**Kick-off: palletizing robot arm, 50 kg**

Packers of flour, feed and boxed food keep asking our dealers for a floor-mounted robot arm that stacks cartons on pallets. They have one or two lines, no robot staff, and people who now lift by hand. Line integrators will buy it from our catalogue. We plan for 200 a year.

What it must do:
- Carry 50 kg at the tool flange, gripper included, and reach at least 1,900 mm from the slewing axis to the flange's centre.
- Keep cartons upright throughout, and lay them lengthways or crossways.
- With the standard carton gripper, which we supply, set down cartons whose tops lie 350 to 1,200 mm above the floor, at any radius from 1,050 to 1,700 mm.
- Slew through at least 280°, to serve an infeed and two pallets.
- Stack 400 cartons of 15 kg an hour, two shifts a day.
- Keep hold of a carton when power or air fails.

What it meets on site:
- An indoor hall at 5 to 40 °C, with flour and cardboard dust, and a fenced cell.
- Three-phase 380 V, 5.5 kVA at most, and air at 6 bar. The control cabinet is a separate project.
- Bed plates with M20 anchors on a 420 mm square.
- Customers' own grippers, on ISO 9409-1-125-6-M10.
- Light stackers for moving it: 600 kg at most with the gripper.

Factory cost without the cabinet should stay under €12,000.

We have lathes, machining centres, grinding, sheet metal, welding, painting and an assembly hall. Foundries, forges, moulders, heat treaters, platers, gear shops and electronics assemblers work for us under contract, and we buy drives and bearings from the trade.

## Design

**Keeping weight off the shoulder**

The brief asks for a long reach with a level load. I lay out a 900 mm lower arm and a 920 mm forearm, with the shoulder 225 mm ahead of the slewing axis and 680 mm up, and the flange 150 mm ahead of the wrist pivot.

The obvious layout puts a motor and reducer at every joint, plus a fifth drive to keep the flange level. I check the shoulder first. With 50 kg at the flange, about 140 kg hangs from the elbow: 140 × 9.81 × 0.9 = 1,240 N m. The arm's own weight adds roughly 130. A 280 mm cycloidal reducer is rated at 1,568 N m, so it holds this. An elbow drive weighs about 43 kg, which adds 380 N m and takes the shoulder past that rating. The forearm's own moment would come on top.

So the elbow's drive moves to the shoulder axis. It turns a 420 mm crank, and a push rod parallel to the lower arm works the forearm's tail. The forearm's moment then goes to the turret and not through the shoulder drive. Two more parallelograms carry the turret's attitude over a triangle at the elbow to the wrist, which stays level without a motor. That saves a whole drive, and the cost target settles the matter. Three motors sit on the turret and one stands at the wrist.

The price is coupled travel. The push rod loses its lever when crank and arm come into line, so the controller keeps the crank 23° to 143° behind the arm, and pads stop it at 20° and 145°. A straight arm would reach 2,195 mm; with this limit it is about 2,120.

**Four drives, two sizes of motor**

Waist, shoulder and elbow use one type of 4 kW motor, and shoulder and elbow one type of reducer, again for cost.

- Shoulder: 25.5 N m × 129 × 0.8 gives 2,630 N m, so the reducer's 1,568 is the limit against about 1,370 needed. At 3,000 rpm the joint could turn at 139°/s.
- Elbow: 77 kg at the wrist × 9.81 × 0.92 m is 695 N m. With the forearm's weight it needs about 760, against 1,568.
- Waist: the leads must pass the middle. A slip ring for power, encoders and air costs more than 320° of travel needs, so I take a hollow reducer and set the motor beside it. A 37-tooth pinion drives a 114-tooth gear, which with 34.86 makes 107 in all. The motor gives 2,190 N m and the reducer is rated at 1,960.
- Flange: a 1 kW motor with ratio 57 gives 220 N m on a reducer rated at 167.

Each arm reducer drives its link through nine M12 screws on a 160 mm circle. At 50 kN each and a friction of 0.15 they pass 9 × 50 × 0.08 × 0.15 = 5.4 kN m, above the 3.92 peak. The drives' current limits guard that peak, and every motor has a brake.

**Links that are light where they swing**

At 200 a year, sand castings suit the hollow shapes. Weldments would need many fitted plates and a jig for each link; dies would never pay. Lower arm, crank, forearm and wrist are A356, solution treated and aged to T6. In iron with the same walls the forearm would gain about 35 kg, or 310 N m at the shoulder, which is again too much. Base, turntable and turret don't swing far from the waist, so they are ductile iron, as are the slim rods and the triangle.

The foundry asks for 1.5° of draft, 6 mm inside corners on most junctions, and openings that hold and release the cores. The lower arm's walls are 8 mm, and 14 near the hub, where a step for the crank takes half its width. The base's foot is open, so its core stands firmly and the waist's bolts go in from below.

The rod's force sets the elbow pivots. With the crank 23° from the arm and the reducer at its peak, it is 3,920 / (0.42 × sin 23°) = 23.9 kN. The push rod's 44 × 30 section sees 19 MPa.

The level rods carry less. Twice the payload's weight, 150 mm ahead of the wrist, makes 150 N m, and the wrist's weight brings it to about 200. On the 310 mm horn, at its worst angle of 18°, that is 2.1 kN. The lower rod is bowed 25 mm to the rear, because a straight one would meet the turret's cheek when the arm leans forward.

**Pivots in flour dust**

Plain bushes are cheap, but 0.1 mm of play at the crank pin becomes 0.22 at the wrist. I use pairs of taper roller bearings, shimmed to preload, behind lip seals. One size, 30206, serves every pivot but the elbow, which has 30210. Blind caps have a vent screw, so new grease can push the old through the rollers.

Crank pin, tail and wrist are forks, with a pin shrunk into the middle member. The level rods sit on overhung stub pins, so they come off with one screw at each end. Pins are 42CrMo4, turned, hardened and ground. Caps are turned 6061, and covers are laser-cut sheet.

**Getting leads and air to the gripper**

Two bundles lie in open coils in the base and rise through the waist in a lined steel sleeve. Laid untwisted at mid-range, they turn 160° each way over at least 1.1 m. The wrist's bundle runs inside both arms and is gripped on both sides of each joint, so only the loop between bends.

The gripper has four 120 mm cups, sold for 380 N each, on a 210 mm plate. A 15 kg carton at full reach and 163°/s pulls outward with 17 m/s². With friction at 0.5 the cups need 15 × (17 / 0.5 + 9.8) = 660 N and have 1,520. The ejector's valve is open without current, and a non-return valve keeps the vacuum without air.

**Assembly and service**

Turntable, waist reducer, gear and turret are joined on a stand and then bolted to the base. The near reducer, lower arm and crank follow, then the far reducer, flanges and motors. Forearm, elbow shaft, triangle, push rod, wrist and level rods come next. The harness is drawn in before the covers close, and the gripper goes on last. Gauge holes on each axis give its zero. The encoders' cell comes out on its own small cover.

**Check against the brief**

- 50 kg: met for holding at full reach, at about 1,370 and 760 N m against 1,568; moving it at speed is to be tested.
- Reach: met, 2,120 mm.
- Stacking zone: met. The lowest ceiling is at 1,700 mm radius, where the cups still rise to 1,370 mm; they also get below 350 over the whole span.
- Upright cartons: met by the linkage. Lengthways or crossways: met, but the gripper's hose loop allows only 180° of flange travel, so the software can't always choose which end leads.
- Slewing: met, 320°, of which the stop's longer buffer may take up to 40°.
- 400 cartons an hour: to be tested. It allows 9 s a cycle.
- Carton held without power or air: to be tested, with leaky cardboard, and with 45 kg at 65°/s, because without power the brakes stop the arm and the controller can't keep it to 3 m/s². The cups hold 45 kg up to (1,520 / 45 − 9.8) × 0.5 = 12 m/s². How hard the brakes stop it must be worked out first, and if that is more, the gripper needs larger cups.
- Dust, 5 to 40 °C and two-shift life: to be tested.
- 380 V and air at 6 bar: met, as the motors and the ejector are rated for them. 5.5 kVA: not shown. The four motors are rated at 13 kW together, so the cycle's peak must be worked out and the drives' power limited to suit, then tested on the real cycle.
- Anchors: met, with four 22 mm holes on a 420 mm square. Tool flange: met in size, with six M10 threads on 125 mm, an 80 mm pilot, a 10 mm pin and the rim; the fits, H7 for the pilot and h8 for the rim, aren't in the model yet. The rim is turned to the standard's 160 mm, because at 162 a gripper couldn't centre on it.
- Mass: about 500 kg by estimate, under 600; the first robot is to be weighed.
- Cost: not costed; the parts list must be priced against the €12,000 before release.

Weak spots still open: a 45 kg carton on this gripper must slew at no more than 65°/s at full reach. At 163°/s it would need 1,970 N and fly off, and a hard start or stop can throw it at 65°/s too. So the controller is set to keep any carton that it doesn't know to be light to 65°/s and 3 m/s² by itself, where the cups need 45 × (3 / 0.5 + 9.8) = 710 N. The crank's neck passes the lower arm with only about 3 mm left at the stop, to be checked on the first castings. Before they are poured, both castings' tolerances must be added up, and the neck cut back if they can close the gap. The waist's stop is sized for the drive's peak torque, 4,900 / 0.285 = 17 kN at the pin, and a full-speed hit is missed. The load alone then brings ½ × 50 × 6² = 900 J to a sleeve 7 mm thick, which makes 900 / 0.007 = 129 kN at the least. Before release the stop needs a long-stroke buffer and a stronger pin, which the model doesn't have. The whole arm's energy, the buffer's stroke and force, and the pin with its socket in the base are still to be worked out, and a full-speed hit is then to be tested. Only 8° is free beyond either end of the slew, so the buffer may take up to 20° more from each, which leaves the 280° asked. The links shear against each other without guards, so the arm relies on the fence.

design.py (build123d, millimetres) builds the pieces and their assembly, and ends with product, the parts list, where each made piece names the folder of its shop programs. Its other words: bodies: what moves as one, the first standing still; joins: how the copies of a body hold; joints: a tree, each at 0 in the pose drawn; loops: pins that close a linkage; couples: gears, screws, belts and cables; cables: drawn only; order: each copy with the way it comes from, and how far; show: about six seconds of the product at work; stands: false if it is held, hung or bolted down; mounted: what a wall, door or bench holds; yearly: how many are made in a year; spec: the ratings, loads, sizes and flows of such a product; drives: what moves each axis; tools: tool points with their payload; unit: two parts of one bought reducer or screw; tolerances: datums, sizes and fits that matter, by piece. Part 1 of 5:

FILE: design.py
"""Four-axis palletizing robot, 50 kg: three parallelograms, three motors on the turret and one at the wrist."""

import functools
import math
from typing import NamedTuple

from build123d import *


DRILL_POINT, TWIST_DRILL_POINT = 140, 118


def polar(length, angle, start=(0, 0)):
    return (start[0] + length * math.cos(math.radians(angle)), start[1] + length * math.sin(math.radians(angle)))


def ring(circle, count, first=0):
    return [polar(circle / 2, first + 360 * k / count) for k in range(count)]


def corners(length, width):
    return [(u * length / 2, v * width / 2) for u, v in ((1, 1), (-1, 1), (-1, -1), (1, -1))]


def facing(origin, way):
    """A plane whose normal points out of the metal."""
    return Plane(origin=origin, x_dir=(0, 1, 0) if abs(way[0]) == 1 else (1, 0, 0), z_dir=way)


def cheek(point, out):
    """A side face of a link, which lies in XY with its near side up: out is negative on the far side."""
    return facing((*point, out), (0, 0, math.copysign(1, out)))


def radial(point, radius, angle, out):
    """A spot on the rim of a link's boss."""
    return Plane(origin=(*polar(radius, angle, point), out), x_dir=(0, 0, 1), z_dir=(*polar(1, angle), 0))


class Holes(NamedTuple):
    """A pattern of holes from one face. kind: drilled, tapped or reamed; head: a counterbore (d, depth) or a countersink (d,)."""
    mouth: Plane
    points: list
    d: float
    depth: float
    kind: str = "drilled"
    through: bool = False
    head: tuple = ()
    fine: float = 0
    point: float = DRILL_POINT

    @property
    def pitch(self):
        return self.fine or PITCH[self.d]

    @property
    def drill(self):
        return self.d - self.pitch if self.kind == "tapped" else self.d - (0.2 if self.d < 13 else 0.25) if self.kind == "reamed" else self.d

    @property
    def drill_depth(self):
        return self.depth + (2.5 * self.pitch if self.kind == "tapped" else 1.5 if self.kind == "reamed" and self.point == DRILL_POINT else 0)

    def spots(self, lift=0):
        return [Location(self.mouth) * Pos(u, v, lift) for u, v in self.points]


class Seat(NamedTuple):
    """A stepped bore with a lead-in: steps are (diameter, depth from the mouth)."""
    mouth: Plane
    steps: list
    lead: float = 1


UP, DOWN, NEAR, FAR, AHEAD, BEHIND = (0, 0, 1), (0, 0, -1), (0, -1, 0), (0, 1, 0), (1, 0, 0), (-1, 0, 0)
ON = (Align.CENTER, Align.CENTER, Align.MIN)
CENTRE = [(0, 0)]
SIDES = (1, -1)

# ---------------------------------------------------------------- shop standards
PITCH = {3: 0.5, 4: 0.7, 5: 0.8, 6: 1, 8: 1.25, 10: 1.5, 12: 1.75, 16: 2}
CLEAR = {3: 3.4, 4: 4.5, 5: 5.5, 6: 6.6, 8: 9, 10: 11, 12: 13.5, 16: 17.5, 20: 22}
SINK = 2.24  # head of an ISO 10642 screw, in diameters
DRAFT = 1.5
SLOPE = math.tan(math.radians(DRAFT))
BLEND, SMALL_BLEND = 6, 2.5  # inside corners of castings
SNUG, SLIP, PILOT_PLAY = 0.02, 0.04, 0.15  # a journal in its bearing, a spigot in its seat, a turned pilot in a casting
CENTRING = 0.04  # on each of the three pilots between a motor and its reducer; a shoulder flange's pilot is turned to suit its cheek's measured bore
RUBBER_GRIP, SQUEEZE = 2, 0.5  # a rubber bush over its hole; an O-ring's cord over its gap
BREAK = 0.5  # edges of turned pieces
DOWEL_D, DOWEL_LENGTH, SMALL_DOWEL_D, SMALL_DOWEL_LENGTH = 10, 20, 6, 16
DIAMOND_LAND, DIAMOND_WAIST = 0.2, 0.7  # a diamond pin's lands and its width between them, in diameters
DIAMOND_PRESS, DOWEL_ZONE = 0.02, 0.05  # its p6 shank in a hole reamed H7; the zone of the turret's dowel holes
GAUGE_D, GAUGE_DEPTH, GAUGE_BOSS = 8, 10, 14  # each axis has a pair of holes in which a gauge pin finds its zero
GREASE_WAY, PORT_RING = 8, (12, 2)  # where grease leaves a reducer's carrier, and the O-ring round it
GLAND_PITCH, GLAND_THREAD, GLAND_BOSS = 1.5, 8, 24
CLIP_WIDTH, CLIP_LEGS, CLIP_BAND, CLIP_BOSS = 15, 2, 2.5, 11  # rubber-lined clips DIN 3016, drawn closed
MOTORS_CLIP, BUNDLE_CLIP, HOSE_CLIP = 28, 20, 13  # they grip the turret's six leads, the wrist's bundle, and the gripper's two lines
RELIEF_D, RELIEF_DEPTH = 20, 4.5  # room for the heads of the screws that hold a casting on the mill
PLUG_D, PLUG_LENGTH, PLUG_THREAD = 10, 8, 11  # taper plug DIN 906 M10x1
GROOVE_WIDTH = {2: 2.8, 3: 4.15}  # by the O-ring's cord


def piston_ring(d, cord=3):
    """Bore and cord of an O-ring that lies in a groove and seals in a hole of this diameter."""
    return (d - 2 * (cord - SQUEEZE), cord)


def spigot_ring(d, cord=2.5):
    """Bore and cord of an O-ring that lies in the corner of a recess, under a motor's spigot."""
    return (d - 2 * cord, cord)


def groove(o_ring, radius, middle):
    """The corners of an O-ring's groove in a rising cylinder."""
    half, floor = GROOVE_WIDTH[o_ring[1]] / 2, o_ring[0] / 2
    return [(radius, middle - half), (floor, middle - half), (floor, middle + half), (radius, middle + half)]


def clip_axis(d):
    """Where the middle of a clip lies, from its screw: to the side, and above the face."""
    return -d / 2 - CLIP_WIDTH / 2, d / 2 + CLIP_BAND


def plugged_way(mouth, length):
    """A thread for a screw plug, and the grease way behind it."""
    return [Holes(mouth, CENTRE, PLUG_D, PLUG_THREAD, "tapped", fine=1, point=TWIST_DRILL_POINT), Holes(mouth, CENTRE, GREASE_WAY, length, point=TWIST_DRILL_POINT)]


def gauge_hole(mouth, through=0):
    return Holes(mouth, CENTRE, GAUGE_D, through or GAUGE_DEPTH, "reamed", bool(through), point=TWIST_DRILL_POINT)


def earth_threads(mouth, points):
    return Holes(mouth, points, 6, 16, "tapped", point=TWIST_DRILL_POINT)


def gland_thread(mouth, gland, depth):
    return Holes(mouth, CENTRE, gland.thread, depth, "tapped", True, fine=GLAND_PITCH)


SHOULDER = (225, 680)
ARM_LENGTH, ARM_ANGLE = 900, 70.5
CRANK_LENGTH, CRANK_ANGLE = 420, 174
FOREARM_LENGTH, FOREARM_ANGLE = 920, -1.5
HORN_LENGTH, HORN_ANGLE = 310, 147.5
POST_LENGTH, POST_ANGLE = 320, 47
FLANGE_AHEAD = 150
BASE_ANGLE = 90
GRIPPER_ANGLE = 25
ELBOW = polar(ARM_LENGTH, ARM_ANGLE, SHOULDER)
WRIST = polar(FOREARM_LENGTH, FOREARM_ANGLE, ELBOW)
CRANK_PIN, TAIL_PIN = (polar(CRANK_LENGTH, CRANK_ANGLE, p) for p in (SHOULDER, ELBOW))
HORN_PIN, REAR_PIN = (polar(HORN_LENGTH, HORN_ANGLE, p) for p in (SHOULDER, ELBOW))
FRONT_PIN, POST_PIN = (polar(POST_LENGTH, POST_ANGLE, p) for p in (ELBOW, WRIST))


# ---------------------------------------------------------------- bought units, to their catalogue sizes
class Taper(NamedTuple):
    bore: float
    od: float
    width: float
    cone: float
    cup: float
    roller: float
    rollers: int
    angle: float
    lean: float
    apex: float


class Motor(NamedTuple):
    """An AC servo motor with brake and encoder; heights run from its mounting face. key: width, height, length, depth in the shaft."""
    frame: float
    spigot: float
    circle: float
    screw: float
    flange: float
    shaft: float
    shaft_length: float
    key: tuple
    body: float
    shield: float
    cap: float
    cap_d: float
    power_socket: float


class Reducer(NamedTuple):
    """A two-stage cycloidal unit; heights run from its output face toward the motor."""
    output: float
    body: float
    flange: float
    flange_from: float
    flange_to: float
    length: float
    case_circle: float
    case_screw: float
    case_screws: int
    bolt_circle: float
    bolt: float
    bolts: int
    input: float
    input_end: float
    sun: float
    front: float
    race: float
    disc: float
    cord: float
    groove_at: float


class Bush(NamedTuple):
    """A slit rubber sleeve that lines a cable's hole."""
    hole: float
    bore: float
    length: float


class Gland(NamedTuple):
    """A cable gland whose insert has a hole for each lead; heights run from its seating face."""
    thread: float
    flats: float
    nut: float
    height: float
    bore: float


class Pad(NamedTuple):
    """A polyurethane stop pad on a stud."""
    d: float
    height: float
    stud: float
    stud_length: float


PIVOT_BEARING = Taper(30, 62, 17.25, 16, 14, 7.5, 16, 13.9, 11.9, 100)  # 30206
ELBOW_BEARING = Taper(50, 90, 21.75, 20, 17, 9.4, 20, 16, 14.1, 128)  # 30210
HUB_BEARING, GEAR_BEARING = (100, 125, 13), (80, 100, 10)  # thin section bearings 61820 and 61816
HUB_BORE, HUB_OD, HUB_WIDTH = HUB_BEARING
FORK_SEAL, STUB_SEAL, SHAFT_SEAL, LARGE_SEAL, INPUT_SEAL = (40, 62, 7), (30, 47, 7), (35, 52, 7), (70, 90, 10), (50, 72, 8)  # DIN 3760 A
MAIN_MOTOR = Motor(190, 180, 215, 12, 16, 35, 79, (10, 8, 50, 5), 175, 205, 245, 110, 36)
WRIST_MOTOR = Motor(130, 110, 145, 8, 12, 22, 55, (6, 6, 32, 3.5), 112, 134, 182, 90, 23)
MOTOR_SPIGOT, MOTOR_COLLAR, MOTOR_WALL, FIN_PITCH, FIN_DEPTH = 4, 8, 14, 10, 4
ENCODER_SOCKET, SOCKET_LENGTH, PLUG_REACH, PLUG_OUTLET = 28, 16, 2.5, 1.5  # the plug's legs, in socket diameters
SOCKET_PITCH = {36: 1.5, 28: 1.5, 23: 1}  # no power plug fits an encoder's socket
WAIST_REDUCER = Reducer(260, 290, 347, 46, 76, 102, 320, 12, 12, 190, 16, 9, 96, 128, 96, 20, 14, 15, 3, 38)  # RV-200C size
ARM_REDUCER = Reducer(204, 232, 280, 70, 92, 104, 260, 12, 12, 160, 12, 9, 50, 153, 30, 20, 14, 12, 3, 62)  # RV-160E size
WRIST_REDUCER = Reducer(100, 118, 145, 35, 55, 67, 132, 6, 8, 56, 8, 6, 38, 107, 24, 12, 8, 7, 2, 60)  # RV-20E size
WAIST_RATIO, ARM_RATIO, WRIST_RATIO = 34.86, 129, 57
BOLT_SUNK, CONE_WASHERS = 18, {12: (12.6, 18, 1.8), 16: (16.9, 24, 2.3)}  # heads of the carrier bolts, and the hardened washers under them
OUTPUT_RING, SUN_GAP, SUN_NOSE = (185, 3), 1.5, 2  # the O-ring outside an arm reducer's bolts; grease passes round the nose of its input
SPIGOT_RECESS = MOTOR_SPIGOT + spigot_ring(0)[1] - SQUEEZE
CABLE_BUSH, HOSE_BUSH = Bush(48, BUNDLE_CLIP, 50), Bush(22, HOSE_CLIP, 30)
BUNDLE_GLAND, LEAD_GLAND = Gland(32, 36, 7.4, 31, 20.5), Gland(25, 29, 6.5, 27, 15.5)
NIPPLE_D = 6
STOP_PAD, SHOULDER_PAD = Pad(50, 8, 8, 14), Pad(30, 10, 6, 10)

# ---------------------------------------------------------------- pivots; inside
CAP_THICK, CAP_SCREW, CAP_SCREWS, CAP_THREAD, CAP_HOLLOW = 8, 5, 6, 16, 10
VENT_SCREW = 6  # in the middle of each blind cap; with it out, new grease drives the old through the rollers
FORK_CAP_D, FORK_CIRCLE, FORK_BOSS = 112, 96, 57
STUB_CAP_D, STUB_CIRCLE, STUB_BOSS = 95, 78, 48
ELBOW_CAP_D, ELBOW_CIRCLE, ELBOW_BOSS = 130, 112, 66
SPACER_LENGTH, SEAL_LEAD = 18, 2
SHIM, PIVOT_SHIM, ELBOW_SHIM = 1, (50, 62), (70, 90)  # DIN 988; a pack under each cap, picked in steps of 0.05 to set the bearings' preload
# The fork pins and the elbow shaft are chilled in liquid nitrogen, which shrinks them by 0.06 and 0.1, and pushed in by hand up to their collars.
PIN_SEAT, PIN_PRESS, SHAFT_SEAT, SHAFT_PRESS, PRESS_LEAD = 32, 0.03, 52, 0.04, 3  # H6/r5, with a taper at the leading end; the journals pass these eyes freely
FORK_GAP, FORK_SEAL_AT, FORK_NIPPLE_AT, FORK_FACE = 3, 5, 16, 44  # from the face of the middle member
PUSH_EYE_HALF, WRIST_EYE_HALF = 21, 70
EYE_RADIUS, EYE_WIDTH, EYE_BORE, EYE_SCREW = 36, 28, 25, 10
STUB_GAP, STUB_SEAL_AT, STUB_INNER, STUB_OUTER, STUB_FACE, STUB_BLIND = 2, 4, 12, 66, 72, 80  # from the face of the rod's eye
STUB_COLLAR, RETAINER_THICK = 38, 6
STUB_NIPPLE_AT = (STUB_INNER + STUB_OUTER) / 2
WASHER_D, SHAFT_WASHER_D, WASHER_THICK, END_THREAD = 50, 44, 7, 24
LOWER_ROD_OUT, UPPER_ROD_OUT = 208, 102  # the eyes' faces toward their bosses, from the middle plane
ELBOW_EYE_HALF, ELBOW_EAR, ELBOW_SPACER_LENGTH, ELBOW_FACE = 64, 68, 16, 105
ELBOW_CUP = ELBOW_EYE_HALF + ELBOW_SPACER_LENGTH + ELBOW_BEARING.width
TRIANGLE_HUB_FROM = ELBOW_FACE + CAP_THICK + STUB_GAP
TRIANGLE_INNER = TRIANGLE_HUB_FROM + STUB_INNER
TRIANGLE_OUTER = TRIANGLE_INNER + 2 * PIVOT_BEARING.width + SPACER_LENGTH
TRIANGLE_HUB_TO = TRIANGLE_OUTER + STUB_FACE - STUB_OUTER
CONE_SET_BACK = PIVOT_BEARING.width - PIVOT_BEARING.cone
ELBOW_SHAFT_END = TRIANGLE_OUTER - CONE_SET_BACK - 1

# ---------------------------------------------------------------- base
BASE_RADIUS, BASE_TOP, BASE_WALL, BASE_ROOF = 213, 180, 7, 12
FOOT_THICK, ANCHOR_SQUARE, ANCHOR_EAR, ANCHOR_D = 20, 420, 40, 20
FOOT_OUTLINE = [c for k in range(4) for c in ((*polar(ANCHOR_SQUARE / math.sqrt(2), 45 + 90 * k), ANCHOR_EAR), (*polar(528, 90 + 90 * k), -300))]
BASE_BOSS, BASE_BOSS_FROM, PILOT_DEPTH = 110, 150, 4  # the roof thickens toward the reducer, for the overturning moment
WAIST_OUTPUT = BASE_TOP - PILOT_DEPTH
BOX_END, BOX_WIDTH, BOX_TOP, BOX_MIDDLE = -320, 296, 138, 74
PANEL_SIZE, PANEL_WINDOW, PANEL_THICK = (280, 116), (250, 90), 6
PANEL_FACE = facing((BOX_END, 0, BOX_MIDDLE), BEHIND)
PANEL_SCREWS = Holes(PANEL_FACE, corners(264, 100) + [(30, 50), (30, -50)], 5, 14, "tapped", True)
STOP_RADIUS, STOP_ANGLE, STOP_BOSS, STOP_HOLLOW, STOP_HOLLOW_TOP, STOP_WALL = 285, 12, 36, 24, 115, 14
STOP_PIN_D, STOP_SOCKET, STOP_HEIGHT, BUFFER_D, BUFFER_LENGTH = 36, 55, 110, 50, 45  # it meets the lug 8 degrees past either end of the waist's range
STOP_AT = polar(STOP_RADIUS, STOP_ANGLE)
SLEEVE_D, SLEEVE_BORE, SLEEVE_FLANGE, SLEEVE_FLANGE_THICK, SLEEVE_TOP = 70, 60, 104, 6, 352
SLEEVE_FROM = WAIST_OUTPUT - SLEEVE_FLANGE_THICK - 1
WAIST_HOLLOW, SLEEVE_COLLAR, SLEEVE_GROOVE_AT = 74, 20, 14  # the collar seals in the bore of the reducer's carrier
SLEEVE_RING = piston_ring(WAIST_HOLLOW)
POWER_D, ENCODER_D, WRIST_POWER_D, AIR_D, SIGNAL_D, VACUUM_D = 11, 7, 8, 8, 5, 6  # cables and hoses
EARTH_D, LINER_WALL, LINER_FROM, LINER_TO = 4, 3, BASE_BOSS_FROM - 4, SLEEVE_TOP + 5  # a plastic tube, bonded in with epoxy, keeps the leads off the sleeve's steel
BASE_CLIP_SCREWS = Holes(facing((-150, 0, 132), DOWN), [(0, -2), (0, 68)], 6, 14, "tapped", point=TWIST_DRILL_POINT)  # on posts that hang from the roof
BASE_SEAT = Seat(facing((0, 0, BASE_TOP), UP), [(WAIST_REDUCER.output, PILOT_DEPTH), (SLEEVE_FLANGE, BASE_TOP - SLEEVE_FROM), (SLEEVE_BORE + 2, BASE_TOP - BASE_BOSS_FROM)])
BOLT_FACE, BOLT_FACE_DEPTH = 28, 2  # the waist's carrier is bolted from below, through the open foot
WAIST_BOLTS = Holes(facing((0, 0, BASE_BOSS_FROM), DOWN), ring(WAIST_REDUCER.bolt_circle, WAIST_REDUCER.bolts), CLEAR[WAIST_REDUCER.bolt], WAIST_OUTPUT - BASE_BOSS_FROM, through=True, head=(BOLT_FACE, BOLT_FACE_DEPTH))
WAIST_DOWEL = Holes(facing((0, 0, WAIST_OUTPUT), UP), ring(WAIST_REDUCER.bolt_circle, 1, 180), DOWEL_D, DOWEL_LENGTH / 2, "reamed")
WAIST_PORT_RADIUS, WAIST_PORT_ANGLE, WAIST_PORT_DROP, WAY_RIB = 112, -20, 16, 22  # grease from the deck passes the discs and leaves below them
WAIST_PORT = Holes(WAIST_DOWEL.mouth, [polar(WAIST_PORT_RADIUS, WAIST_PORT_ANGLE)], GREASE_WAY, WAIST_PORT_DROP)
WAIST_OUTLET = plugged_way(radial((0, 0), BASE_RADIUS + BREAK, WAIST_PORT_ANGLE, WAIST_OUTPUT - WAIST_PORT_DROP), BASE_RADIUS - WAIST_PORT_RADIUS + 1)
SLEEVE_SCREWS = Holes(facing((0, 0, SLEEVE_FROM), UP), ring(88, 4, 45), 5, SLEEVE_FROM - BASE_BOSS_FROM, "tapped", True)
STOP_SEAT = Seat(facing((*STOP_AT, BASE_TOP), UP), [(STOP_PIN_D, STOP_SOCKET)])
STOP_SCREW = Holes(radial(STOP_AT, STOP_PIN_D / 2 + STOP_WALL, STOP_ANGLE, BASE_TOP - STOP_SOCKET / 2), CENTRE, 8, STOP_WALL + 1, "tapped", True)
EARTH_AT, EARTH_DEPTH, EARTH_LUG = (-58, -34), 55, (24, 44, 25)  # behind the connector plate
EARTH_SCREW = earth_threads(PANEL_FACE.offset(-EARTH_DEPTH), [EARTH_AT])
ANCHOR_HOLES = Holes(facing((0, 0, FOOT_THICK), UP), corners(ANCHOR_SQUARE, ANCHOR_SQUARE), CLEAR[ANCHOR_D], FOOT_THICK, through=True, head=(42, 1.5))
FOOT_DOWELS = Holes(facing((0, 0, 0), DOWN), ring(500, 2, -45), 16, FOOT_THICK, "reamed", True)  # they set the robot on its bed plate

# ---------------------------------------------------------------- connector plate and battery board
SOCKET_SIZE, SOCKET_CUTOUT, SOCKET_HOLES, SOCKET_FLANGE, SOCKET_HEIGHT, SOCKET_LEVERS = (43, 93), (35, 66), (32, 83), 4, 29, 57  # heavy-duty housing, size 10B
PANEL_SOCKETS, AIR_INLET_AT, AIR_INLET_D = [(-95, 0), (-20, 0)], (35, 20), 16
POWER_PINS, SIGNAL_PINS = (2, 6, 4), (6, 7, 1.6)  # columns, rows, diameter
BOARD_AT, BOARD_SIZE, BOARD_HOLES, BOARD_THICK, BOARD_PLUG_X, STANDOFF = (88, 0), (54, 78), (44, 68), 1.6, -14, 15
BATTERY_WINDOW, BATTERY_COVER, BATTERY_COVER_HOLES = (58, 82), (66, 108), (44, 96)  # the board comes out with its cover, for a new cell
CELL_X, CELL_PEG = 12, 2.7
CELL_PEGS = [(CELL_X + s * 6, s * 23.25) for s in SIDES]  # holder of an AA cell
PANEL_TOP = facing((0, 0, PANEL_THICK), UP)
SOCKET_SCREWS = Holes(PANEL_TOP, [(x + u, y + v) for x, y in PANEL_SOCKETS for u, v in corners(*SOCKET_HOLES)], 4, PANEL_THICK, "tapped", True)
BATTERY_SCREWS = Holes(PANEL_TOP, [(BOARD_AT[0] + u, BOARD_AT[1] + v) for u, v in corners(*BATTERY_COVER_HOLES)], 4, PANEL_THICK, "tapped", True)

# ---------------------------------------------------------------- turntable and waist gears
SKIRT_RADIUS, SKIRT_FLAT, SKIRT_WALL = 255, 230, 12
TABLE_FROM, TABLE_RING, TABLE_TOP, TABLE_HUB, TABLE_WALL = 184, 250, 293, 195, 10
TABLE_SEAT_AT, TABLE_LEDGE = WAIST_OUTPUT + WAIST_REDUCER.flange_from, 22
LUG_ANGLE, LUG_REACH, LUG_WIDTH = 180 + STOP_ANGLE, 302, 70
TABLE_SCREW_CIRCLE, TABLE_SCREW_BOSS = 470, 17
DECK_HOLE_POINTS = [polar(TABLE_SCREW_CIRCLE / 2, a) for a in (180, 210)]  # these two threads run out through the deck
TABLE_SCREW_POINTS = [polar(TABLE_SCREW_CIRCLE / 2, a) for a in (-30, 0, 30, 65, 98, 132, 155)] + [(x, -212) for x in (-95, 0, 95)] + DECK_HOLE_POINTS
TABLE_DOWEL_POINTS = [polar(TABLE_SCREW_CIRCLE / 2, a) for a in (15, 195)]
TABLE_SEAT = Seat(facing((0, 0, TABLE_SEAT_AT), UP), [(WAIST_REDUCER.body, TABLE_LEDGE)])
WAIST_CASE_SCREWS = Holes(TABLE_SEAT.mouth, ring(WAIST_REDUCER.case_circle, WAIST_REDUCER.case_screws), WAIST_REDUCER.case_screw, TABLE_LEDGE, "tapped", True)
TABLE_SCREWS = Holes(facing((0, 0, TABLE_RING), DOWN), [(x, -y) for x, y in TABLE_SCREW_POINTS], CLEAR[12], TABLE_TOP - TABLE_RING, through=True, head=(20, 13))
TABLE_DRAIN = Holes(radial((0, 0), TABLE_HUB, 130, TABLE_SEAT_AT + 14), CENTRE, PLUG_D, TABLE_WALL + 2, "tapped", True, fine=1)  # it empties the room round the reducer
TABLE_DOWELS = Holes(facing((0, 0, TABLE_TOP), UP), TABLE_DOWEL_POINTS, DOWEL_D, DOWEL_LENGTH / 2, "reamed")
WAIST_GAUGE_AT, BASE_GAUGE_TOP = polar(281, LUG_ANGLE), 160
TABLE_GAUGE = gauge_hole(facing((*WAIST_GAUGE_AT, TABLE_TOP), UP), TABLE_TOP - TABLE_RING)
BASE_GAUGE = gauge_hole(facing((*WAIST_GAUGE_AT, BASE_GAUGE_TOP), UP))  # under the lug's hole when the arm looks to the base's front
MODULE, GEAR_TEETH, PINION_TEETH, PRESSURE_ANGLE, BACKLASH = 2.5, 114, 37, 20, 0.1
GEAR_WIDTH, GEAR_WEB, GEAR_RIM, SUN_FLANGE, SUN_FLANGE_THICK = 20, 10, 260, 130, 12
GEAR_FROM = WAIST_OUTPUT + WAIST_REDUCER.input_end - GEAR_WEB
GEAR_SCREWS = Holes(facing((0, 0, GEAR_WEB), UP), ring(114, 6), CLEAR[8], GEAR_WEB, through=True)
WAIST_MOTOR_ANGLE, WAIST_MOTOR_SEAT = 114.5, 410
WAIST_MOTOR_AT = polar(MODULE * (GEAR_TEETH + PINION_TEETH) / 2, WAIST_MOTOR_ANGLE)
PINION_WIDTH, PINION_HUB = GEAR_WIDTH + 4, 56
PINION_FROM = GEAR_FROM - 2
PINION_LENGTH = WAIST_MOTOR_SEAT - MOTOR_COLLAR - PINION_FROM
KEYWAY_DEPTH = 3.3  # DIN 6885, in the hub

# ---------------------------------------------------------------- turret; outlines are circles (x, z, radius), hollow where the radius is negative
DECK, DECK_THICK, TURRET_WALL, TURRET_EDGE = 330, 9, 9, 16
CHEEK_IN, CHEEK_OUT, CHEEK_RADIUS, CHEEK_PAD, CHEEK_FACE = 140, SKIRT_FLAT, 205, 196, 234
CHEEK_FRONT = [(120, 250, 30), (180, 330, -28), (222, 420, 62), (425, 455, -90), (*SHOULDER, CHEEK_RADIUS)]
NEAR_CHEEK = CHEEK_FRONT + [(32, 660, 30), (-28, 535, -28), (-130, 477, 30), (-130, 250, 30)]
FAR_CHEEK = CHEEK_FRONT + [(50, 250, 30)]
HORN_OUT, HORN_TAIL = 190, 39
HORN_OUTLINE = [(*HORN_PIN, 42), (-46, 778, 24), (55, 695, 24), (125, 820, 40), (48, 932, -72)]
FRONT_WALL_TOP, FRONT_WALL_FROM = 420, 135
FRONT_WALL_BLEND = 10  # where the front wall ties the cheeks together
REDUCER_OUT, REDUCER_ROOM, FLANGE_PILOT, FLANGE_PILOT_DEPTH = 102, 145, 300, 11
REDUCER_SEAT_AT = REDUCER_OUT + ARM_REDUCER.flange_from
FLANGE_D, FLANGE_CIRCLE, FLANGE_SCREWS, FLANGE_RIM, FLANGE_DOME, FLANGE_HEIGHT, FLANGE_WEB = 385, 345, 16, 12, 292, 30, 18
FLANGE_RING, FLANGE_GROOVE_AT = piston_ring(FLANGE_PILOT), -5
CHEEK_WEB, THREAD_BOSS, THREAD_BOSS_DEPTH = 14, 10, 28  # behind the flange
LEAD_HOLE_AT, LEAD_HOLE = (200, 435), (80, 58, 28)
CHEEK_WINDOW, CHEEK_CORE_CORNER = (90, 64, 30), 4  # an inner wall closes each cheek's leg; its windows carry the core
LEAD_WINDOW_AT, REAR_WINDOW_AT = (155, 438), (-70, 415)  # only the near cheek reaches back to the second
LEAD_SLOTS = {"shoulder": ((14, 8), (-12, 10)), "elbow": ((14, 8), (14, -10)), "waist": ((-10, -10), (-12, 10))}  # power and encoder leads in the cheeks' clamps
LEAD_CLAMP_HOLES = [*zip(zip(LEAD_SLOTS["elbow"], LEAD_SLOTS["waist"]), (POWER_D, ENCODER_D))]
CLAMP_THICK, LEAD_LIP, LEAD_LIP_THICK = 8, 4, 5  # a shoulder stands behind each clamp
FAR_LUG_AT, FAR_LUG_SIZE, FAR_LUG_THICK = (278, 885), (70, 70), 24
GAUGE_RADIUS, ARM_GAUGE_ANGLE, CRANK_GAUGE_ANGLE, CRANK_GAUGE_TURN = 236, 5, 15, 45  # the shoulder is pinned as it stands, the elbow this far turned
GAUGE_ANGLES = ARM_ANGLE + ARM_GAUGE_ANGLE, CRANK_ANGLE - CRANK_GAUGE_TURN + CRANK_GAUGE_ANGLE
SHOULDER_STOPS, BUFFER_OUT, ANVIL_WIDTH, ANVIL_THICK, ANVIL_FROM = (-61, 62), 122, 48, 20, 106  # two pads on the near cheek's inner side
ARM_LUG_RADIUS, ARM_LUG_ANGLE, ARM_LUG_SIZE, ARM_LUG_TOP = 172, -20, (36, 44), 136  # the lug on the lower arm that meets them
ARM_LUG_AT = polar(ARM_LUG_RADIUS, ARM_LUG_ANGLE)
LIFT_PAD_X, LIFT_PAD_Z, LIFT_PAD_SIZE, LIFT_PAD_OUT, LIFT_HOLE_PITCH = 121, 335, (46, 74), 250, 44
FAR_LIFT_PAD_OUT, LIFT_PAD_FROM, LIFT_THREAD = 275, 205, 28  # a like pair on the far side stands clear of the waist motor
LIFT_GUSSET, LIFT_GUSSET_HEIGHT = [(40, 362, 4), (104, 363, 9)], 6
PEDESTAL_FLANGE, PEDESTAL_FLANGE_THICK, PEDESTAL_COLUMN, PEDESTAL_CORNER, PEDESTAL_ROOM, PINION_ROOM = 190, 20, 160, 50, 138, 106
SEAL_BOSS, SEAL_BOSS_TOP = 60, 346
GREASE_AT, GREASE_TOP, VENT_AT, PORT_BOSS, PORT_TOP = (-116, 58), 420, (-150, -70), 13, 336
CLIP_AT = (160, 62)


def turret_side(point, out):
    """A side face of the turret: out is positive on the near side."""
    return facing((point[0], -out, point[1]), NEAR if out > 0 else FAR)


def shoulder_stop(turn):
    """The seat of the pad that the lower arm's lug meets when the shoulder has turned this far."""
    angle, across = ARM_ANGLE - turn + ARM_LUG_ANGLE, math.copysign(90, turn)
    x, z = polar(ARM_LUG_SIZE[1] / 2 + SHOULDER_PAD.height, angle - across, polar(ARM_LUG_RADIUS, angle, SHOULDER))
    u, w = polar(1, angle + across)
    return Plane(origin=(x, -BUFFER_OUT, z), x_dir=NEAR, z_dir=(u, 0, w))


FLANGE_SEATS = [Seat(turret_side(SHOULDER, s * CHEEK_FACE), [(FLANGE_PILOT, FLANGE_PILOT_DEPTH)]) for s in SIDES]
REDUCER_SEATS = [Seat(turret_side(SHOULDER, s * REDUCER_SEAT_AT), [(ARM_REDUCER.body, REDUCER_SEAT_AT - CHEEK_IN)]) for s in SIDES]
# The near threads end in bosses. The far web lies low in the mould, where no riser would feed a boss, so its threads run through
FLANGE_THREADS = [Holes(seat.mouth, ring(FLANGE_CIRCLE, FLANGE_SCREWS), 10, depth, "tapped", depth == CHEEK_WEB) for seat, depth in zip(FLANGE_SEATS, (18, CHEEK_WEB))]
ARM_CASE_SCREWS = [Holes(seat.mouth, ring(ARM_REDUCER.case_circle, ARM_REDUCER.case_screws), ARM_REDUCER.case_screw, REDUCER_SEAT_AT - CHEEK_IN, "tapped", True) for seat in REDUCER_SEATS]
BLIND_STEPS = [(PIVOT_BEARING.od, STUB_OUTER - STUB_GAP - RETAINER_THICK), (PIVOT_BEARING.od - CAP_HOLLOW, STUB_OUTER - STUB_GAP - RETAINER_THICK + 2)]
BLIND_FACE = LOWER_ROD_OUT - STUB_GAP - RETAINER_THICK
HORN_SEAT = Seat(turret_side(HORN_PIN, BLIND_FACE), BLIND_STEPS)
LIFT_HOLES = [Holes(turret_side((0, LIFT_PAD_Z), out), corners(2 * LIFT_PAD_X, LIFT_HOLE_PITCH), 16, LIFT_THREAD, "tapped") for out in (LIFT_PAD_OUT, -FAR_LIFT_PAD_OUT)]
TURRET_GAUGES = [gauge_hole(turret_side(polar(GAUGE_RADIUS, a, SHOULDER), -CHEEK_IN - FAR_LUG_THICK), FAR_LUG_THICK) for a in GAUGE_ANGLES]
SHOULDER_PAD_THREADS = [Holes(shoulder_stop(turn), CENTRE, SHOULDER_PAD.stud, SHOULDER_PAD.stud_length + 3, "tapped", point=TWIST_DRILL_POINT) for turn in SHOULDER_STOPS]
PEDESTAL_SEAT = Seat(facing((*WAIST_MOTOR_AT, WAIST_MOTOR_SEAT), UP), [(MAIN_MOTOR.spigot + SLIP, SPIGOT_RECESS)], 0)  # the pinion's backlash allows more play than a sun gear does
PEDESTAL_SCREWS = Holes(PEDESTAL_SEAT.mouth, ring(MAIN_MOTOR.circle, 4, 45), MAIN_MOTOR.screw, PEDESTAL_FLANGE_THICK, "tapped", True)
SLEEVE_SEAL_SEAT = Seat(facing((0, 0, SEAL_BOSS_TOP), UP), [(LARGE_SEAL[1], LARGE_SEAL[2] + 1), (LARGE_SEAL[1] - 2, SEAL_BOSS_TOP - DECK + DECK_THICK)])
GEAR_BEARING_SEAT = Seat(facing((0, 0, DECK - DECK_THICK), DOWN), [(GEAR_BEARING[1], GEAR_BEARING[2])])
GREASE_PORTS = Holes(facing((0, 0, PORT_TOP), UP), [GREASE_AT, VENT_AT], PLUG_D, PORT_TOP - DECK + DECK_THICK, "tapped", True, fine=1)
CLIP_SCREW = Holes(GREASE_PORTS.mouth, [CLIP_AT], 6, PORT_TOP - DECK + DECK_THICK, "tapped", True)
TURRET_THREADS = Holes(facing((0, 0, TABLE_TOP), DOWN), TABLE_SCREWS.points[:-len(DECK_HOLE_POINTS)], 12, 24, "tapped")
DECK_THREADS = Holes(TURRET_THREADS.mouth, TABLE_SCREWS.points[-len(DECK_HOLE_POINTS):], 12, DECK - TABLE_TOP, "tapped", True)
TURRET_DOWELS = Holes(TURRET_THREADS.mouth, [(x, -y) for x, y in TABLE_DOWEL_POINTS], DOWEL_D, DOWEL_LENGTH / 2 + 2, "reamed")
FLANGE_HOLES = Holes(facing((0, 0, FLANGE_RIM), UP), FLANGE_THREADS[0].points, CLEAR[10], FLANGE_RIM, through=True)
MOTOR_SCREWS = Holes(facing((0, 0, FLANGE_HEIGHT), UP), PEDESTAL_SCREWS.points, MAIN_MOTOR.screw, 22, "tapped", point=TWIST_DRILL_POINT)
FLANGE_PORTS = Holes(MOTOR_SCREWS.mouth, ring(236, 2, -70), PLUG_D, PLUG_THREAD, "tapped", fine=1, point=TWIST_DRILL_POINT)  # the low one drains; grease from the hub's plug leaves by the high one
FLANGE_WAYS = Holes(MOTOR_SCREWS.mouth, FLANGE_PORTS.points, 6, FLANGE_HEIGHT + FLANGE_PILOT_DEPTH, through=True)


def cap_threads(mouth, circle):
    return Holes(mouth, ring(circle, CAP_SCREWS, 30), CAP_SCREW, CAP_THREAD, "tapped")


def relief(holes):
    """What is left of the pockets for the clamping screws, at the mouths of these threads."""
    return Holes(holes.mouth, holes.points, RELIEF_D, RELIEF_DEPTH, point=TWIST_DRILL_POINT)


def nipple_hole(mouth, reach):
    """A thread for a grease nipple, and the way from it into the bearing's room."""
    return [Holes(mouth, CENTRE, NIPPLE_D, 8, "tapped"), Holes(mouth, CENTRE, 3, reach + 2)]


def fork_seats(point, half):
    return [Seat(cheek(point, s * (half + FORK_FACE)), [(PIVOT_BEARING.od, FORK_FACE)]) for s in SIDES]


def fork_nipples(point, half, angle):
    spot = half + FORK_NIPPLE_AT
    radius = FORK_BOSS + SLOPE * (FORK_FACE - FORK_NIPPLE_AT)
    return [nipple_hole(radial(point, radius, angle, s * spot), radius - PIVOT_BEARING.od / 2) for s in SIDES]


STUB_RIM = STUB_BOSS + SLOPE * (STUB_FACE - STUB_NIPPLE_AT)
STUB_WALL = STUB_RIM - PIVOT_BEARING.od / 2
HORN_NIPPLE = nipple_hole(Plane(origin=(HORN_PIN[0], STUB_NIPPLE_AT - LOWER_ROD_OUT, HORN_PIN[1] + STUB_RIM), x_dir=AHEAD, z_dir=UP), STUB_WALL)

# ---------------------------------------------------------------- lower arm: x runs to the elbow, y to its back, z to the near side
ARM_HALF, ARM_WALL, ARM_EDGE, HUB_RADIUS = 102, 8, 16, 148
ROOT_WALL = 14  # the walls are thicker where the crank leaves the arm half its width
ROOT_END, ROOT_CORE, ROOT_TAPER = (240, -58), 170, 14  # from a square here the core widens at this angle to the thin walls
ARM_OUTLINE = [(0, 0, HUB_RADIUS), (150, -42, 120), (655, -58, 100), (ARM_LENGTH, 0, 80), (738, 181, -150), (300, 238, -200)]
HUB_GAP, HUB_PAD, HUB_FLOOR, HUB_RING, HUB_RING_TO = 2, 112, 35, 76, 24
HUB_FLOAT, HUB_SUMP, HUB_WAY_OUT = 2, (100, 26), 82  # room behind the hub bearing; the grease's pocket under each carrier, and its way to the rim
ARM_WAY_ANGLE, CRANK_WAY_ANGLE = 220, 100
HUB_STEP = [(-200, HUB_GAP), (168, HUB_GAP), (215, -ARM_HALF - 10)]  # room for the crank, seen from the back
FORK_FLOOR = [(746, 90), (674, -90), (450, -190), (450, -260)]  # its front falls back for the folded forearm
ARM_HOLE_AT, BUSH_FROM, FLOOR_BOSS = (-100, -45), 166, 32  # ways for the cables
FLOOR_THREAD = gland_thread(facing((722, 2, -38), AHEAD), BUNDLE_GLAND, FLOOR_BOSS)
HUB_CLIP_RADIUS, HUB_CLIP_ANGLES, HUB_CLIP_BOSS = 134, (250, 290), 6
HUB_CLIP_SCREWS = Holes(facing((0, 0, HUB_GAP - HUB_CLIP_BOSS), DOWN), [polar(HUB_CLIP_RADIUS, -a) for a in HUB_CLIP_ANGLES], 6, 12, "tapped", point=TWIST_DRILL_POINT)
EARTH_BOSS, EARTH_BOSS_HEIGHT = 12, 18
ARM_EARTH = earth_threads(facing((420, -134, 0), FAR), [(-20, 0), (20, 0)])  # inside, opposite the hatch
ARM_GAUGE = gauge_hole(cheek(polar(GAUGE_RADIUS, ARM_GAUGE_ANGLE), -ARM_HALF))
HATCH_X, HATCH_FACE, HATCH_SIZE, HATCH_HOLES, HATCH_WINDOW, COVER_THICK = 440, 40, (180, 128), (156, 104), (132, 80), 3
BLOCK_X, BLOCK_TOP, BLOCK_SIZE = 292, 80, 56  # its pad meets the crank 20 degrees behind the arm, before the crank's neck reaches the arm's step
STOP_RIB, BLOCK_RIB_Y, TAIL_RIB_Y = (12, 70, 5), 15, 0  # a cross rib behind each stop pad
TAIL_STOP_X, TAIL_STOP_FACE, TAIL_STOP_OUT, TAIL_STOP_BOSS, TAIL_STOP_ANGLE = -205, -54, 44, 25, 145  # the tail's pad meets the wedge with the crank this far behind the arm
WEDGE_ANGLE = TAIL_STOP_ANGLE + FOREARM_ANGLE - CRANK_ANGLE
WEDGE_FACE = [polar(TAIL_STOP_FACE - STOP_PAD.height, WEDGE_ANGLE + 90, polar(TAIL_STOP_X + s * STOP_PAD.d / 2, WEDGE_ANGLE, (ARM_LENGTH, 0))) for s in (-1, 1)]
WEDGE, WEDGE_FAR, WEDGE_NEAR = [(666, 18), *WEDGE_FACE, (712, 18)], 20, 70
ARM_CLAMP_HOLES = Holes(cheek((0, 0), ARM_HALF), [polar(124, a) for a in (90, 150, 210, 270)], CLEAR[8], ARM_HALF - HUB_GAP, through=True)  # for clamping on the mill, behind the turret's cheek
WEDGE_HOLE = Holes(cheek((682, 44), WEDGE_NEAR), CENTRE, CLEAR[6], WEDGE_NEAR + WEDGE_FAR, through=True)  # for clamping on the mill


def hub_features(side):
    seat = Seat(cheek((0, 0), side * (REDUCER_OUT + PILOT_DEPTH)), [(ARM_REDUCER.output, PILOT_DEPTH), (HUB_SUMP[0], PILOT_DEPTH + HUB_SUMP[1])])
    floor = cheek((0, 0), side * REDUCER_OUT)
    return seat, Holes(floor, ring(ARM_REDUCER.bolt_circle, ARM_REDUCER.bolts), ARM_REDUCER.bolt, HUB_FLOOR, "tapped", True), Holes(floor, ring(ARM_REDUCER.bolt_circle, 1, 180), DOWEL_D, DOWEL_LENGTH / 2, "reamed")


def hub_way(radius, angle, side):
    return plugged_way(radial((0, 0), radius, angle, side * HUB_WAY_OUT), radius - HUB_SUMP[0] / 2 + 1)


ARM_HUB_SEAT, ARM_BOLTS, ARM_DOWEL = hub_features(1)
ARM_WAY = hub_way(HUB_RADIUS - SLOPE * HUB_WAY_OUT, ARM_WAY_ANGLE, 1)
HUB_BEARING_SEAT = Seat(facing((0, 0, HUB_GAP), DOWN), [(HUB_OD, HUB_WIDTH + 1 + HUB_FLOAT), (HUB_OD - 8, HUB_RING_TO - HUB_GAP)])
ELBOW_SEATS = [Seat(cheek((ARM_LENGTH, 0), s * ELBOW_FACE), [(ELBOW_BEARING.od, ELBOW_FACE - ELBOW_EAR)]) for s in SIDES]
ELBOW_NIPPLES = [nipple_hole(radial((ARM_LENGTH, 0), 80 - SLOPE * 81, 75, s * 81), 34) for s in SIDES]
HATCH_SCREWS = Holes(facing((HATCH_X, HATCH_FACE, 0), FAR), corners(*HATCH_HOLES), 5, 18, "tapped", True)
BLOCK_THREAD = Holes(facing((BLOCK_X, BLOCK_TOP, 0), FAR), CENTRE, STOP_PAD.stud, STOP_PAD.stud_length + 3, "tapped")

# ---------------------------------------------------------------- crank: x runs to its pin, y downward
CRANK_HALF, CRANK_EDGE, CRANK_WEB, CRANK_HUB = 62, 10, 10, 116
CRANK_FAR_WEB = 20  # only the web's far half passes the lower arm and runs out into the hub; the wrist's bundle lies beside it
CRANK_OUTLINE = [(0, 0, CRANK_HUB - 4), (178, -26, -52), (CRANK_LENGTH, 0, FORK_BOSS - 3), (170, 15, 150)]
CRANK_POCKET = [(-30, 70), (195, 42), (318, 10), (400, 160), (250, 240), (-30, 240)]
CRANK_SLOT = [(255, -70), (364, 12), (378, 130), (520, 130), (520, -70)]
CRANK_RELIEF, CRANK_CUP, CRANK_SPIGOT_BORE, CRANK_SHOULDER = 190, 104, 76, 108
CRANK_HUB_SEAT, CRANK_BOLTS, CRANK_DOWEL = hub_features(-1)
CRANK_WAY = hub_way(CRANK_HUB + BREAK, CRANK_WAY_ANGLE, -1)
CRANK_GAUGE = gauge_hole(cheek(polar(GAUGE_RADIUS, CRANK_GAUGE_ANGLE), -CRANK_HALF))
CRANK_SEATS = fork_seats((CRANK_LENGTH, 0), PUSH_EYE_HALF)
CRANK_NIPPLES = fork_nipples((CRANK_LENGTH, 0), PUSH_EYE_HALF, 6)

# ---------------------------------------------------------------- forearm: x runs to the wrist, y upward
FOREARM_HALF, FOREARM_WALL, FOREARM_EDGE, FOREARM_BOSS = 62, 8, 13, 40
TAIL = polar(CRANK_LENGTH, CRANK_ANGLE - FOREARM_ANGLE)
FOREARM_OUTLINE = [(*TAIL, FORK_BOSS - 3), (-125, -90, -78), (0, 0, 62), (175, -115, -120), (430, -295, -300), (800, 138, 200), (FOREARM_LENGTH, 0, 55), (835, 228, -180), (475, -33, 200), (100, -433, 600)]
TAIL_SLOT = [(-520, -60), (-236, -60), (-236, -10), (-335, 45), (-352, 130), (-520, 130)]
TAIL_SOLID = [(-520, -80), (-203, -80), (-203, 8), (-322, 55), (-345, 200), (-520, 200)]
PORT_D, PORT_CIRCLE, PORT_WINDOW, PORT_FACES = 100, 82, 62, (69, 64, 64)
PORTS = [(-222, 62), (362, 96), (716, 16)]
TAIL_PANEL, TAIL_PANEL_FACE, TAIL_BOSS = (124, 112), 68, 36
TAIL_THREAD = gland_thread(radial((-122, -26), 0, -65, 0), BUNDLE_GLAND, TAIL_BOSS)
LEAD_THREAD = gland_thread(cheek(PORTS[2], -FOREARM_HALF), LEAD_GLAND, FOREARM_WALL)  # in the far wall
FOREARM_EARTH = earth_threads(facing((*PORTS[1], FOREARM_WALL + EARTH_BOSS_HEIGHT - FOREARM_HALF), UP), CENTRE)  # inside, opposite the middle port
HOSE_BOSS, HOSE_OUT, SPARE_BOSS, SPARE_BOSS_AT = 17, 22, 14, (745, -70, -36)
HOSE_CLIP_SCREW = Holes(facing((830, -67, HOSE_OUT + clip_axis(HOSE_CLIP)[0]), NEAR), CENTRE, 6, 18, "tapped", True)
TAIL_SEATS = fork_seats(TAIL, PUSH_EYE_HALF)
TAIL_NIPPLES = fork_nipples(TAIL, PUSH_EYE_HALF, 185)
ELBOW_EYES = [Seat(cheek((0, 0), s * ELBOW_EYE_HALF), [(SHAFT_SEAT, ELBOW_EYE_HALF)]) for s in SIDES]
WRIST_EYES = [Seat(cheek((FOREARM_LENGTH, 0), s * WRIST_EYE_HALF), [(PIN_SEAT, WRIST_EYE_HALF)]) for s in SIDES]
PORT_SCREWS = [Holes(cheek(p, face), ring(PORT_CIRCLE, 4), 5, face - FOREARM_HALF + 12, "tapped", True) for p, face in zip(PORTS, PORT_FACES)]
TAIL_STOP_THREAD = Holes(facing((TAIL_STOP_X, TAIL_STOP_FACE, TAIL_STOP_OUT), NEAR), CENTRE, STOP_PAD.stud, STOP_PAD.stud_length + 3, "tapped")
HOSE_WAY = Holes(radial((752, -68), 0, -40, HOSE_OUT), CENTRE, HOSE_BUSH.hole, 66, through=True)

# ---------------------------------------------------------------- rods and triangle
ROD_EDGE, ROD_NECK = 6, 60
PUSH_DEPTH, PUSH_HALF, LEVEL_DEPTH, LEVEL_HALF = 44, 15, 36, 11
BOW, BOW_FROM = 25, 200
PUSH_EYES = [Seat(cheek((x, 0), s * PUSH_EYE_HALF), [(PIN_SEAT, PUSH_EYE_HALF)]) for s in SIDES for x in (0, ARM_LENGTH)]
TRIANGLE_OUT, TRIANGLE_HALF, TRIANGLE_WEB, TRIANGLE_EDGE = 150, 18, 5, 5
TRIANGLE_FRONT, TRIANGLE_REAR = polar(POST_LENGTH, POST_ANGLE), polar(HORN_LENGTH, HORN_ANGLE)
TRIANGLE_OUTLINE = [(0, 0, 44), (200, 110, -55), (*TRIANGLE_FRONT, 42), (125, 295, -60), (-180, 255, -60), (*TRIANGLE_REAR, 42), (-225, 42, -60)]
TRIANGLE_POCKET = [(-54, 46, 10), (0, 0, -57), (44, 56, 8), (160, 198, 14), (-196, 148, 12)]
LIPPED_STEPS = [(PIVOT_BEARING.od, STUB_FACE - STUB_INNER), (STUB_SEAL[1], STUB_FACE - STUB_GAP)]
TRIANGLE_SEATS = [Seat(cheek((0, 0), TRIANGLE_HUB_TO - TRIANGLE_OUT), [(PIVOT_BEARING.od, TRIANGLE_HUB_TO - TRIANGLE_INNER), (SHAFT_SEAL[1], TRIANGLE_HUB_TO - TRIANGLE_HUB_FROM)]),
                  Seat(cheek(TRIANGLE_FRONT, UPPER_ROD_OUT + STUB_FACE - TRIANGLE_OUT), LIPPED_STEPS), Seat(cheek(TRIANGLE_REAR, BLIND_FACE - TRIANGLE_OUT), BLIND_STEPS)]

TRIANGLE_BACKS = [TRIANGLE_HUB_FROM - TRIANGLE_OUT, UPPER_ROD_OUT + STUB_GAP - TRIANGLE_OUT, LOWER_ROD_OUT - STUB_BLIND - TRIANGLE_OUT]
TRIANGLE_NIPPLES = [nipple_hole(radial(p, STUB_RIM, a, out), STUB_WALL) for p, a, out in (((0, 0), -30, 3), (TRIANGLE_FRONT, 70, -9), (TRIANGLE_REAR, 180, 15))]

# ---------------------------------------------------------------- wrist: x ahead, y upward, from its pivot
WRIST_IN, WRIST_OUT, WRIST_EDGE, WRIST_FLOOR, WRIST_FRONT = 90, 104, 10, -81, 283
WRIST_TRAY = [(0, 0, FORK_BOSS - 4), (50, -55, 40), (267, -67, 28), (275, -25, 20)]
WRIST_WALL = [(20, -20, 30), (60, -50, 30), (278, -30, 15), (280, 167, 13), (174, 160, 20), (22, 135, -80)]
WRIST_SKIRT = [(0, 0, FORK_BOSS - 4), (2, -90, 24), (130, -88, 20)]  # on the far side
WRIST_ROOM = [(-90, -130), (42, -130), (42, WRIST_FLOOR), (WRIST_FRONT, WRIST_FLOOR), (WRIST_FRONT, 190), (-90, 190)]
POST = polar(POST_LENGTH, POST_ANGLE)
RIB_WIDTH, RIB_FOOT, HAUNCH_FOOT = 24, -5, 60
HOUSING_RADIUS, HOUSING_BOTTOM, HOUSING_ROOM, WRIST_SEAT_AT, WRIST_MOTOR_SEAT, MOTOR_PAD = 101, -155, 77, -105, -44, 136
WRIST_OUTPUT = WRIST_SEAT_AT - WRIST_REDUCER.flange_to
WRIST_SEATS = fork_seats((0, 0), WRIST_EYE_HALF)
WRIST_NIPPLES = fork_nipples((0, 0), WRIST_EYE_HALF, 215)
POST_SEAT = Seat(cheek(POST, UPPER_ROD_OUT + STUB_FACE), LIPPED_STEPS)
POST_NIPPLE = nipple_hole(radial(POST, STUB_RIM, 170, UPPER_ROD_OUT + STUB_NIPPLE_AT), STUB_WALL)
WRIST_MOTOR_BORE = Seat(facing((FLANGE_AHEAD, WRIST_MOTOR_SEAT, 0), FAR), [(WRIST_MOTOR.spigot, SPIGOT_RECESS)])
WRIST_REDUCER_BORE = Seat(facing((FLANGE_AHEAD, WRIST_SEAT_AT, 0), NEAR), [(WRIST_REDUCER.body, 14)])
WRIST_THROAT = 100
WRIST_DRIVE_NIPPLE = nipple_hole(facing((FLANGE_AHEAD - MOTOR_PAD / 2, WRIST_FLOOR + 11, 0), BEHIND), (MOTOR_PAD - WRIST_THROAT) / 2)  # at the tray's open end
FLANGE_GAUGE_ANGLE = 60  # a gauge with two pins joins housing and tool flange when the gripper stands square to the arm
WRIST_GAUGE = gauge_hole(Location(facing((FLANGE_AHEAD, 0, 0), FAR)) * radial((0, 0), HOUSING_RADIUS, FLANGE_GAUGE_ANGLE, HOUSING_BOTTOM + 12))
WRIST_DRAINS = Holes(facing((FLANGE_AHEAD, WRIST_FLOOR, 0), FAR), corners(172, 132), CLEAR[6], 15, through=True)  # they clamp it on the mill, and drain the tray
WRIST_MOTOR_SCREWS = Holes(WRIST_MOTOR_BORE.mouth, ring(WRIST_MOTOR.circle, 4, 45), WRIST_MOTOR.screw, 20, "tapped")
WRIST_CASE_SCREWS = Holes(WRIST_REDUCER_BORE.mouth, ring(WRIST_REDUCER.case_circle, WRIST_REDUCER.case_screws, 22.5), WRIST_REDUCER.case_screw, 17, "tapped")

# ---------------------------------------------------------------- tool flange and gripper; heights from the tool face
TOOL_D, TOOL_THICK, TOOL_SOCKET = 160, 31, 3
TOOL_CIRCLE, TOOL_PILOT, TOOL_PILOT_DEPTH = 125, 80, 10  # ISO 9409-1-125-6-M10
TOOL_FACE = WRIST_OUTPUT + TOOL_SOCKET - TOOL_THICK
TOOL_THREADS = Holes(facing((0, 0, 0), DOWN), ring(TOOL_CIRCLE, 6, 30), 10, 18, "tapped")
TOOL_DOWEL = Holes(TOOL_THREADS.mouth, ring(TOOL_CIRCLE, 1), DOWEL_D, DOWEL_LENGTH / 2, "reamed")
TOOL_BOLTS = Holes(facing((0, 0, TOOL_PILOT_DEPTH), DOWN), ring(WRIST_REDUCER.bolt_circle, WRIST_REDUCER.bolts), CLEAR[8], TOOL_THICK - TOOL_SOCKET - TOOL_PILOT_DEPTH, through=True, head=(15, 9))
# The pin to the carrier stands between two blind holes, so it can't drop out
TOOL_KEY = Holes(facing((0, 0, TOOL_THICK - TOOL_SOCKET), UP), ring(WRIST_REDUCER.bolt_circle, 1, -30), SMALL_DOWEL_D, SMALL_DOWEL_LENGTH / 2, "reamed", point=TWIST_DRILL_POINT)
TOOL_OUTLET = Holes(TOOL_BOLTS.mouth, CENTRE, PLUG_D, TOOL_BOLTS.depth, "tapped", True, fine=1)  # where the wrist's old grease leaves
TOOL_GAUGE = gauge_hole(radial((0, 0), TOOL_D / 2, FLANGE_GAUGE_ANGLE, TOOL_THICK / 2))
ADAPTER_D, ADAPTER_THICK, ADAPTER_NECK, ADAPTER_LENGTH, ADAPTER_BORE, ADAPTER_SPIGOT, PLATE_PILOT = 148, 16, 88, 100, 32, 6, 42
ADAPTER_HOLES = Holes(facing((0, 0, -ADAPTER_THICK), DOWN), TOOL_THREADS.points, CLEAR[10], ADAPTER_THICK, through=True)
ADAPTER_DOWEL = Holes(facing((0, 0, 0), UP), TOOL_DOWEL.points, DOWEL_D, ADAPTER_THICK, "reamed", True)
ADAPTER_THREADS = Holes(facing((0, 0, -ADAPTER_LENGTH), DOWN), ring(70, 4), 8, 18, "tapped")  # a driver reaches them between the cups
ADAPTER_KEY = Holes(ADAPTER_THREADS.mouth, ring(70, 1, 45), SMALL_DOWEL_D, SMALL_DOWEL_LENGTH / 2, "reamed")  # the dowel to the plate
PLATE_SIZE, PLATE_THICK, PLATE_CORNER, CUP_SQUARE = 210, 10, 8, 134
STEM_D, STEM_ABOVE, STEM_BELOW, NUT_THICK = 16, 18, 50, 2.5
CUP_D, CUP_HEIGHT, CUP_HEX, CUP_THREAD, ELBOW_THREAD = 120, 26, 6, 13.16, 9.73  # G1/4 below, G1/8 above
ELBOW_HEIGHT, ELBOW_REACH = 14, 21
EJECTOR_AT, EJECTOR_SIZE = (-78, 0), (40, 64, 40)
EJECTOR_SCREWS = Holes(facing((*EJECTOR_AT, PLATE_THICK), UP), [(0, 16), (0, -16)], 4, PLATE_THICK, "tapped", True)
PLATE_KEY = Holes(facing((0, 0, PLATE_THICK), UP), [(u, -v) for u, v in ADAPTER_KEY.points], SMALL_DOWEL_D, PLATE_THICK, "reamed", True)
PLATE_CLIP_SCREW = Holes(PLATE_KEY.mouth, [(-74, 90)], 6, PLATE_THICK, "tapped", True)


# ================================================================ features
def belt(circles, inset=0):
    """The outline that runs anticlockwise round the circles (x, y, radius)."""
    wheels = [(Vector(x, y), r - inset) for x, y, r in circles]
    spans = []
    for (a, ra), (b, rb) in zip(wheels, wheels[1:] + wheels[:1]):
        out = (b - a).normalized().rotate(Axis.Z, -math.degrees(math.acos((ra - rb) / (b - a).length)))
        spans.append((a + out * ra, b + out * rb))
    with BuildSketch() as outline:
        with BuildLine():
            for (start, end), (onward, _) in zip(spans, spans[1:] + spans[:1]):
                Line(start, end)
                TangentArc(end, onward, tangent=end - start)
        make_face()
    return outline.sketch


def rounded(points, radius):
    with BuildSketch() as outline:
        Polygon(*points, align=None)
        fillet(outline.vertices(), radius)
    return outline.sketch


def oblong(length, width, radius):
    with BuildSketch() as outline:
        RectangleRounded(length, width, radius)
    return outline.sketch


def drafted(outline, height, edge=0, plane=Plane.XY):
    """An outline raised from the plane with the pattern's draft, its top edge rounded."""
    with BuildPart() as block:
        extrude(outline, amount=height, dir=UP)
        draft(block.faces().filter_by(lambda face: abs(face.normal_at().Z) < 0.5), Plane.XY, DRAFT)
        if edge:
            fillet(block.faces().sort_by(Axis.Z)[-1].edges(), edge)
    return Location(plane) * block.part


def beam(outline, half, edge):
    """A link's body: drafted to both sides of its parting plane."""
    with BuildPart() as link:
        add(drafted(outline, half, edge))
        mirror(about=Plane.XY)
    return link.part


def prism(outline, low, high, edge=0, plane=Plane.XY):
    with BuildPart() as block:
        extrude(Pos(0, 0, low) * outline, amount=high - low, dir=UP)
        if edge:
            fillet(block.edges().filter_by(Plane.XY), edge)
    return Location(plane) * block.part


def broken(profile):
    """A turned section (radius, z); a third number chamfers that corner."""
    points = []
    for before, (r, z, *edge), after in zip(profile[-1:] + profile[:-1], profile, profile[1:] + profile[:1]):
        for other in (before, after) if edge else ():
            run = math.dist((r, z), other[:2])
            points.append((r + (other[0] - r) * edge[0] / run, z + (other[1] - z) * edge[0] / run))
        points += [] if edge else [(r, z)]
    return points


def turned(profile):
    with BuildPart() as part:
        with BuildSketch(Plane.XZ):
            Polygon(*broken(profile), align=None)
        revolve(axis=Axis.Z)
    return part.part
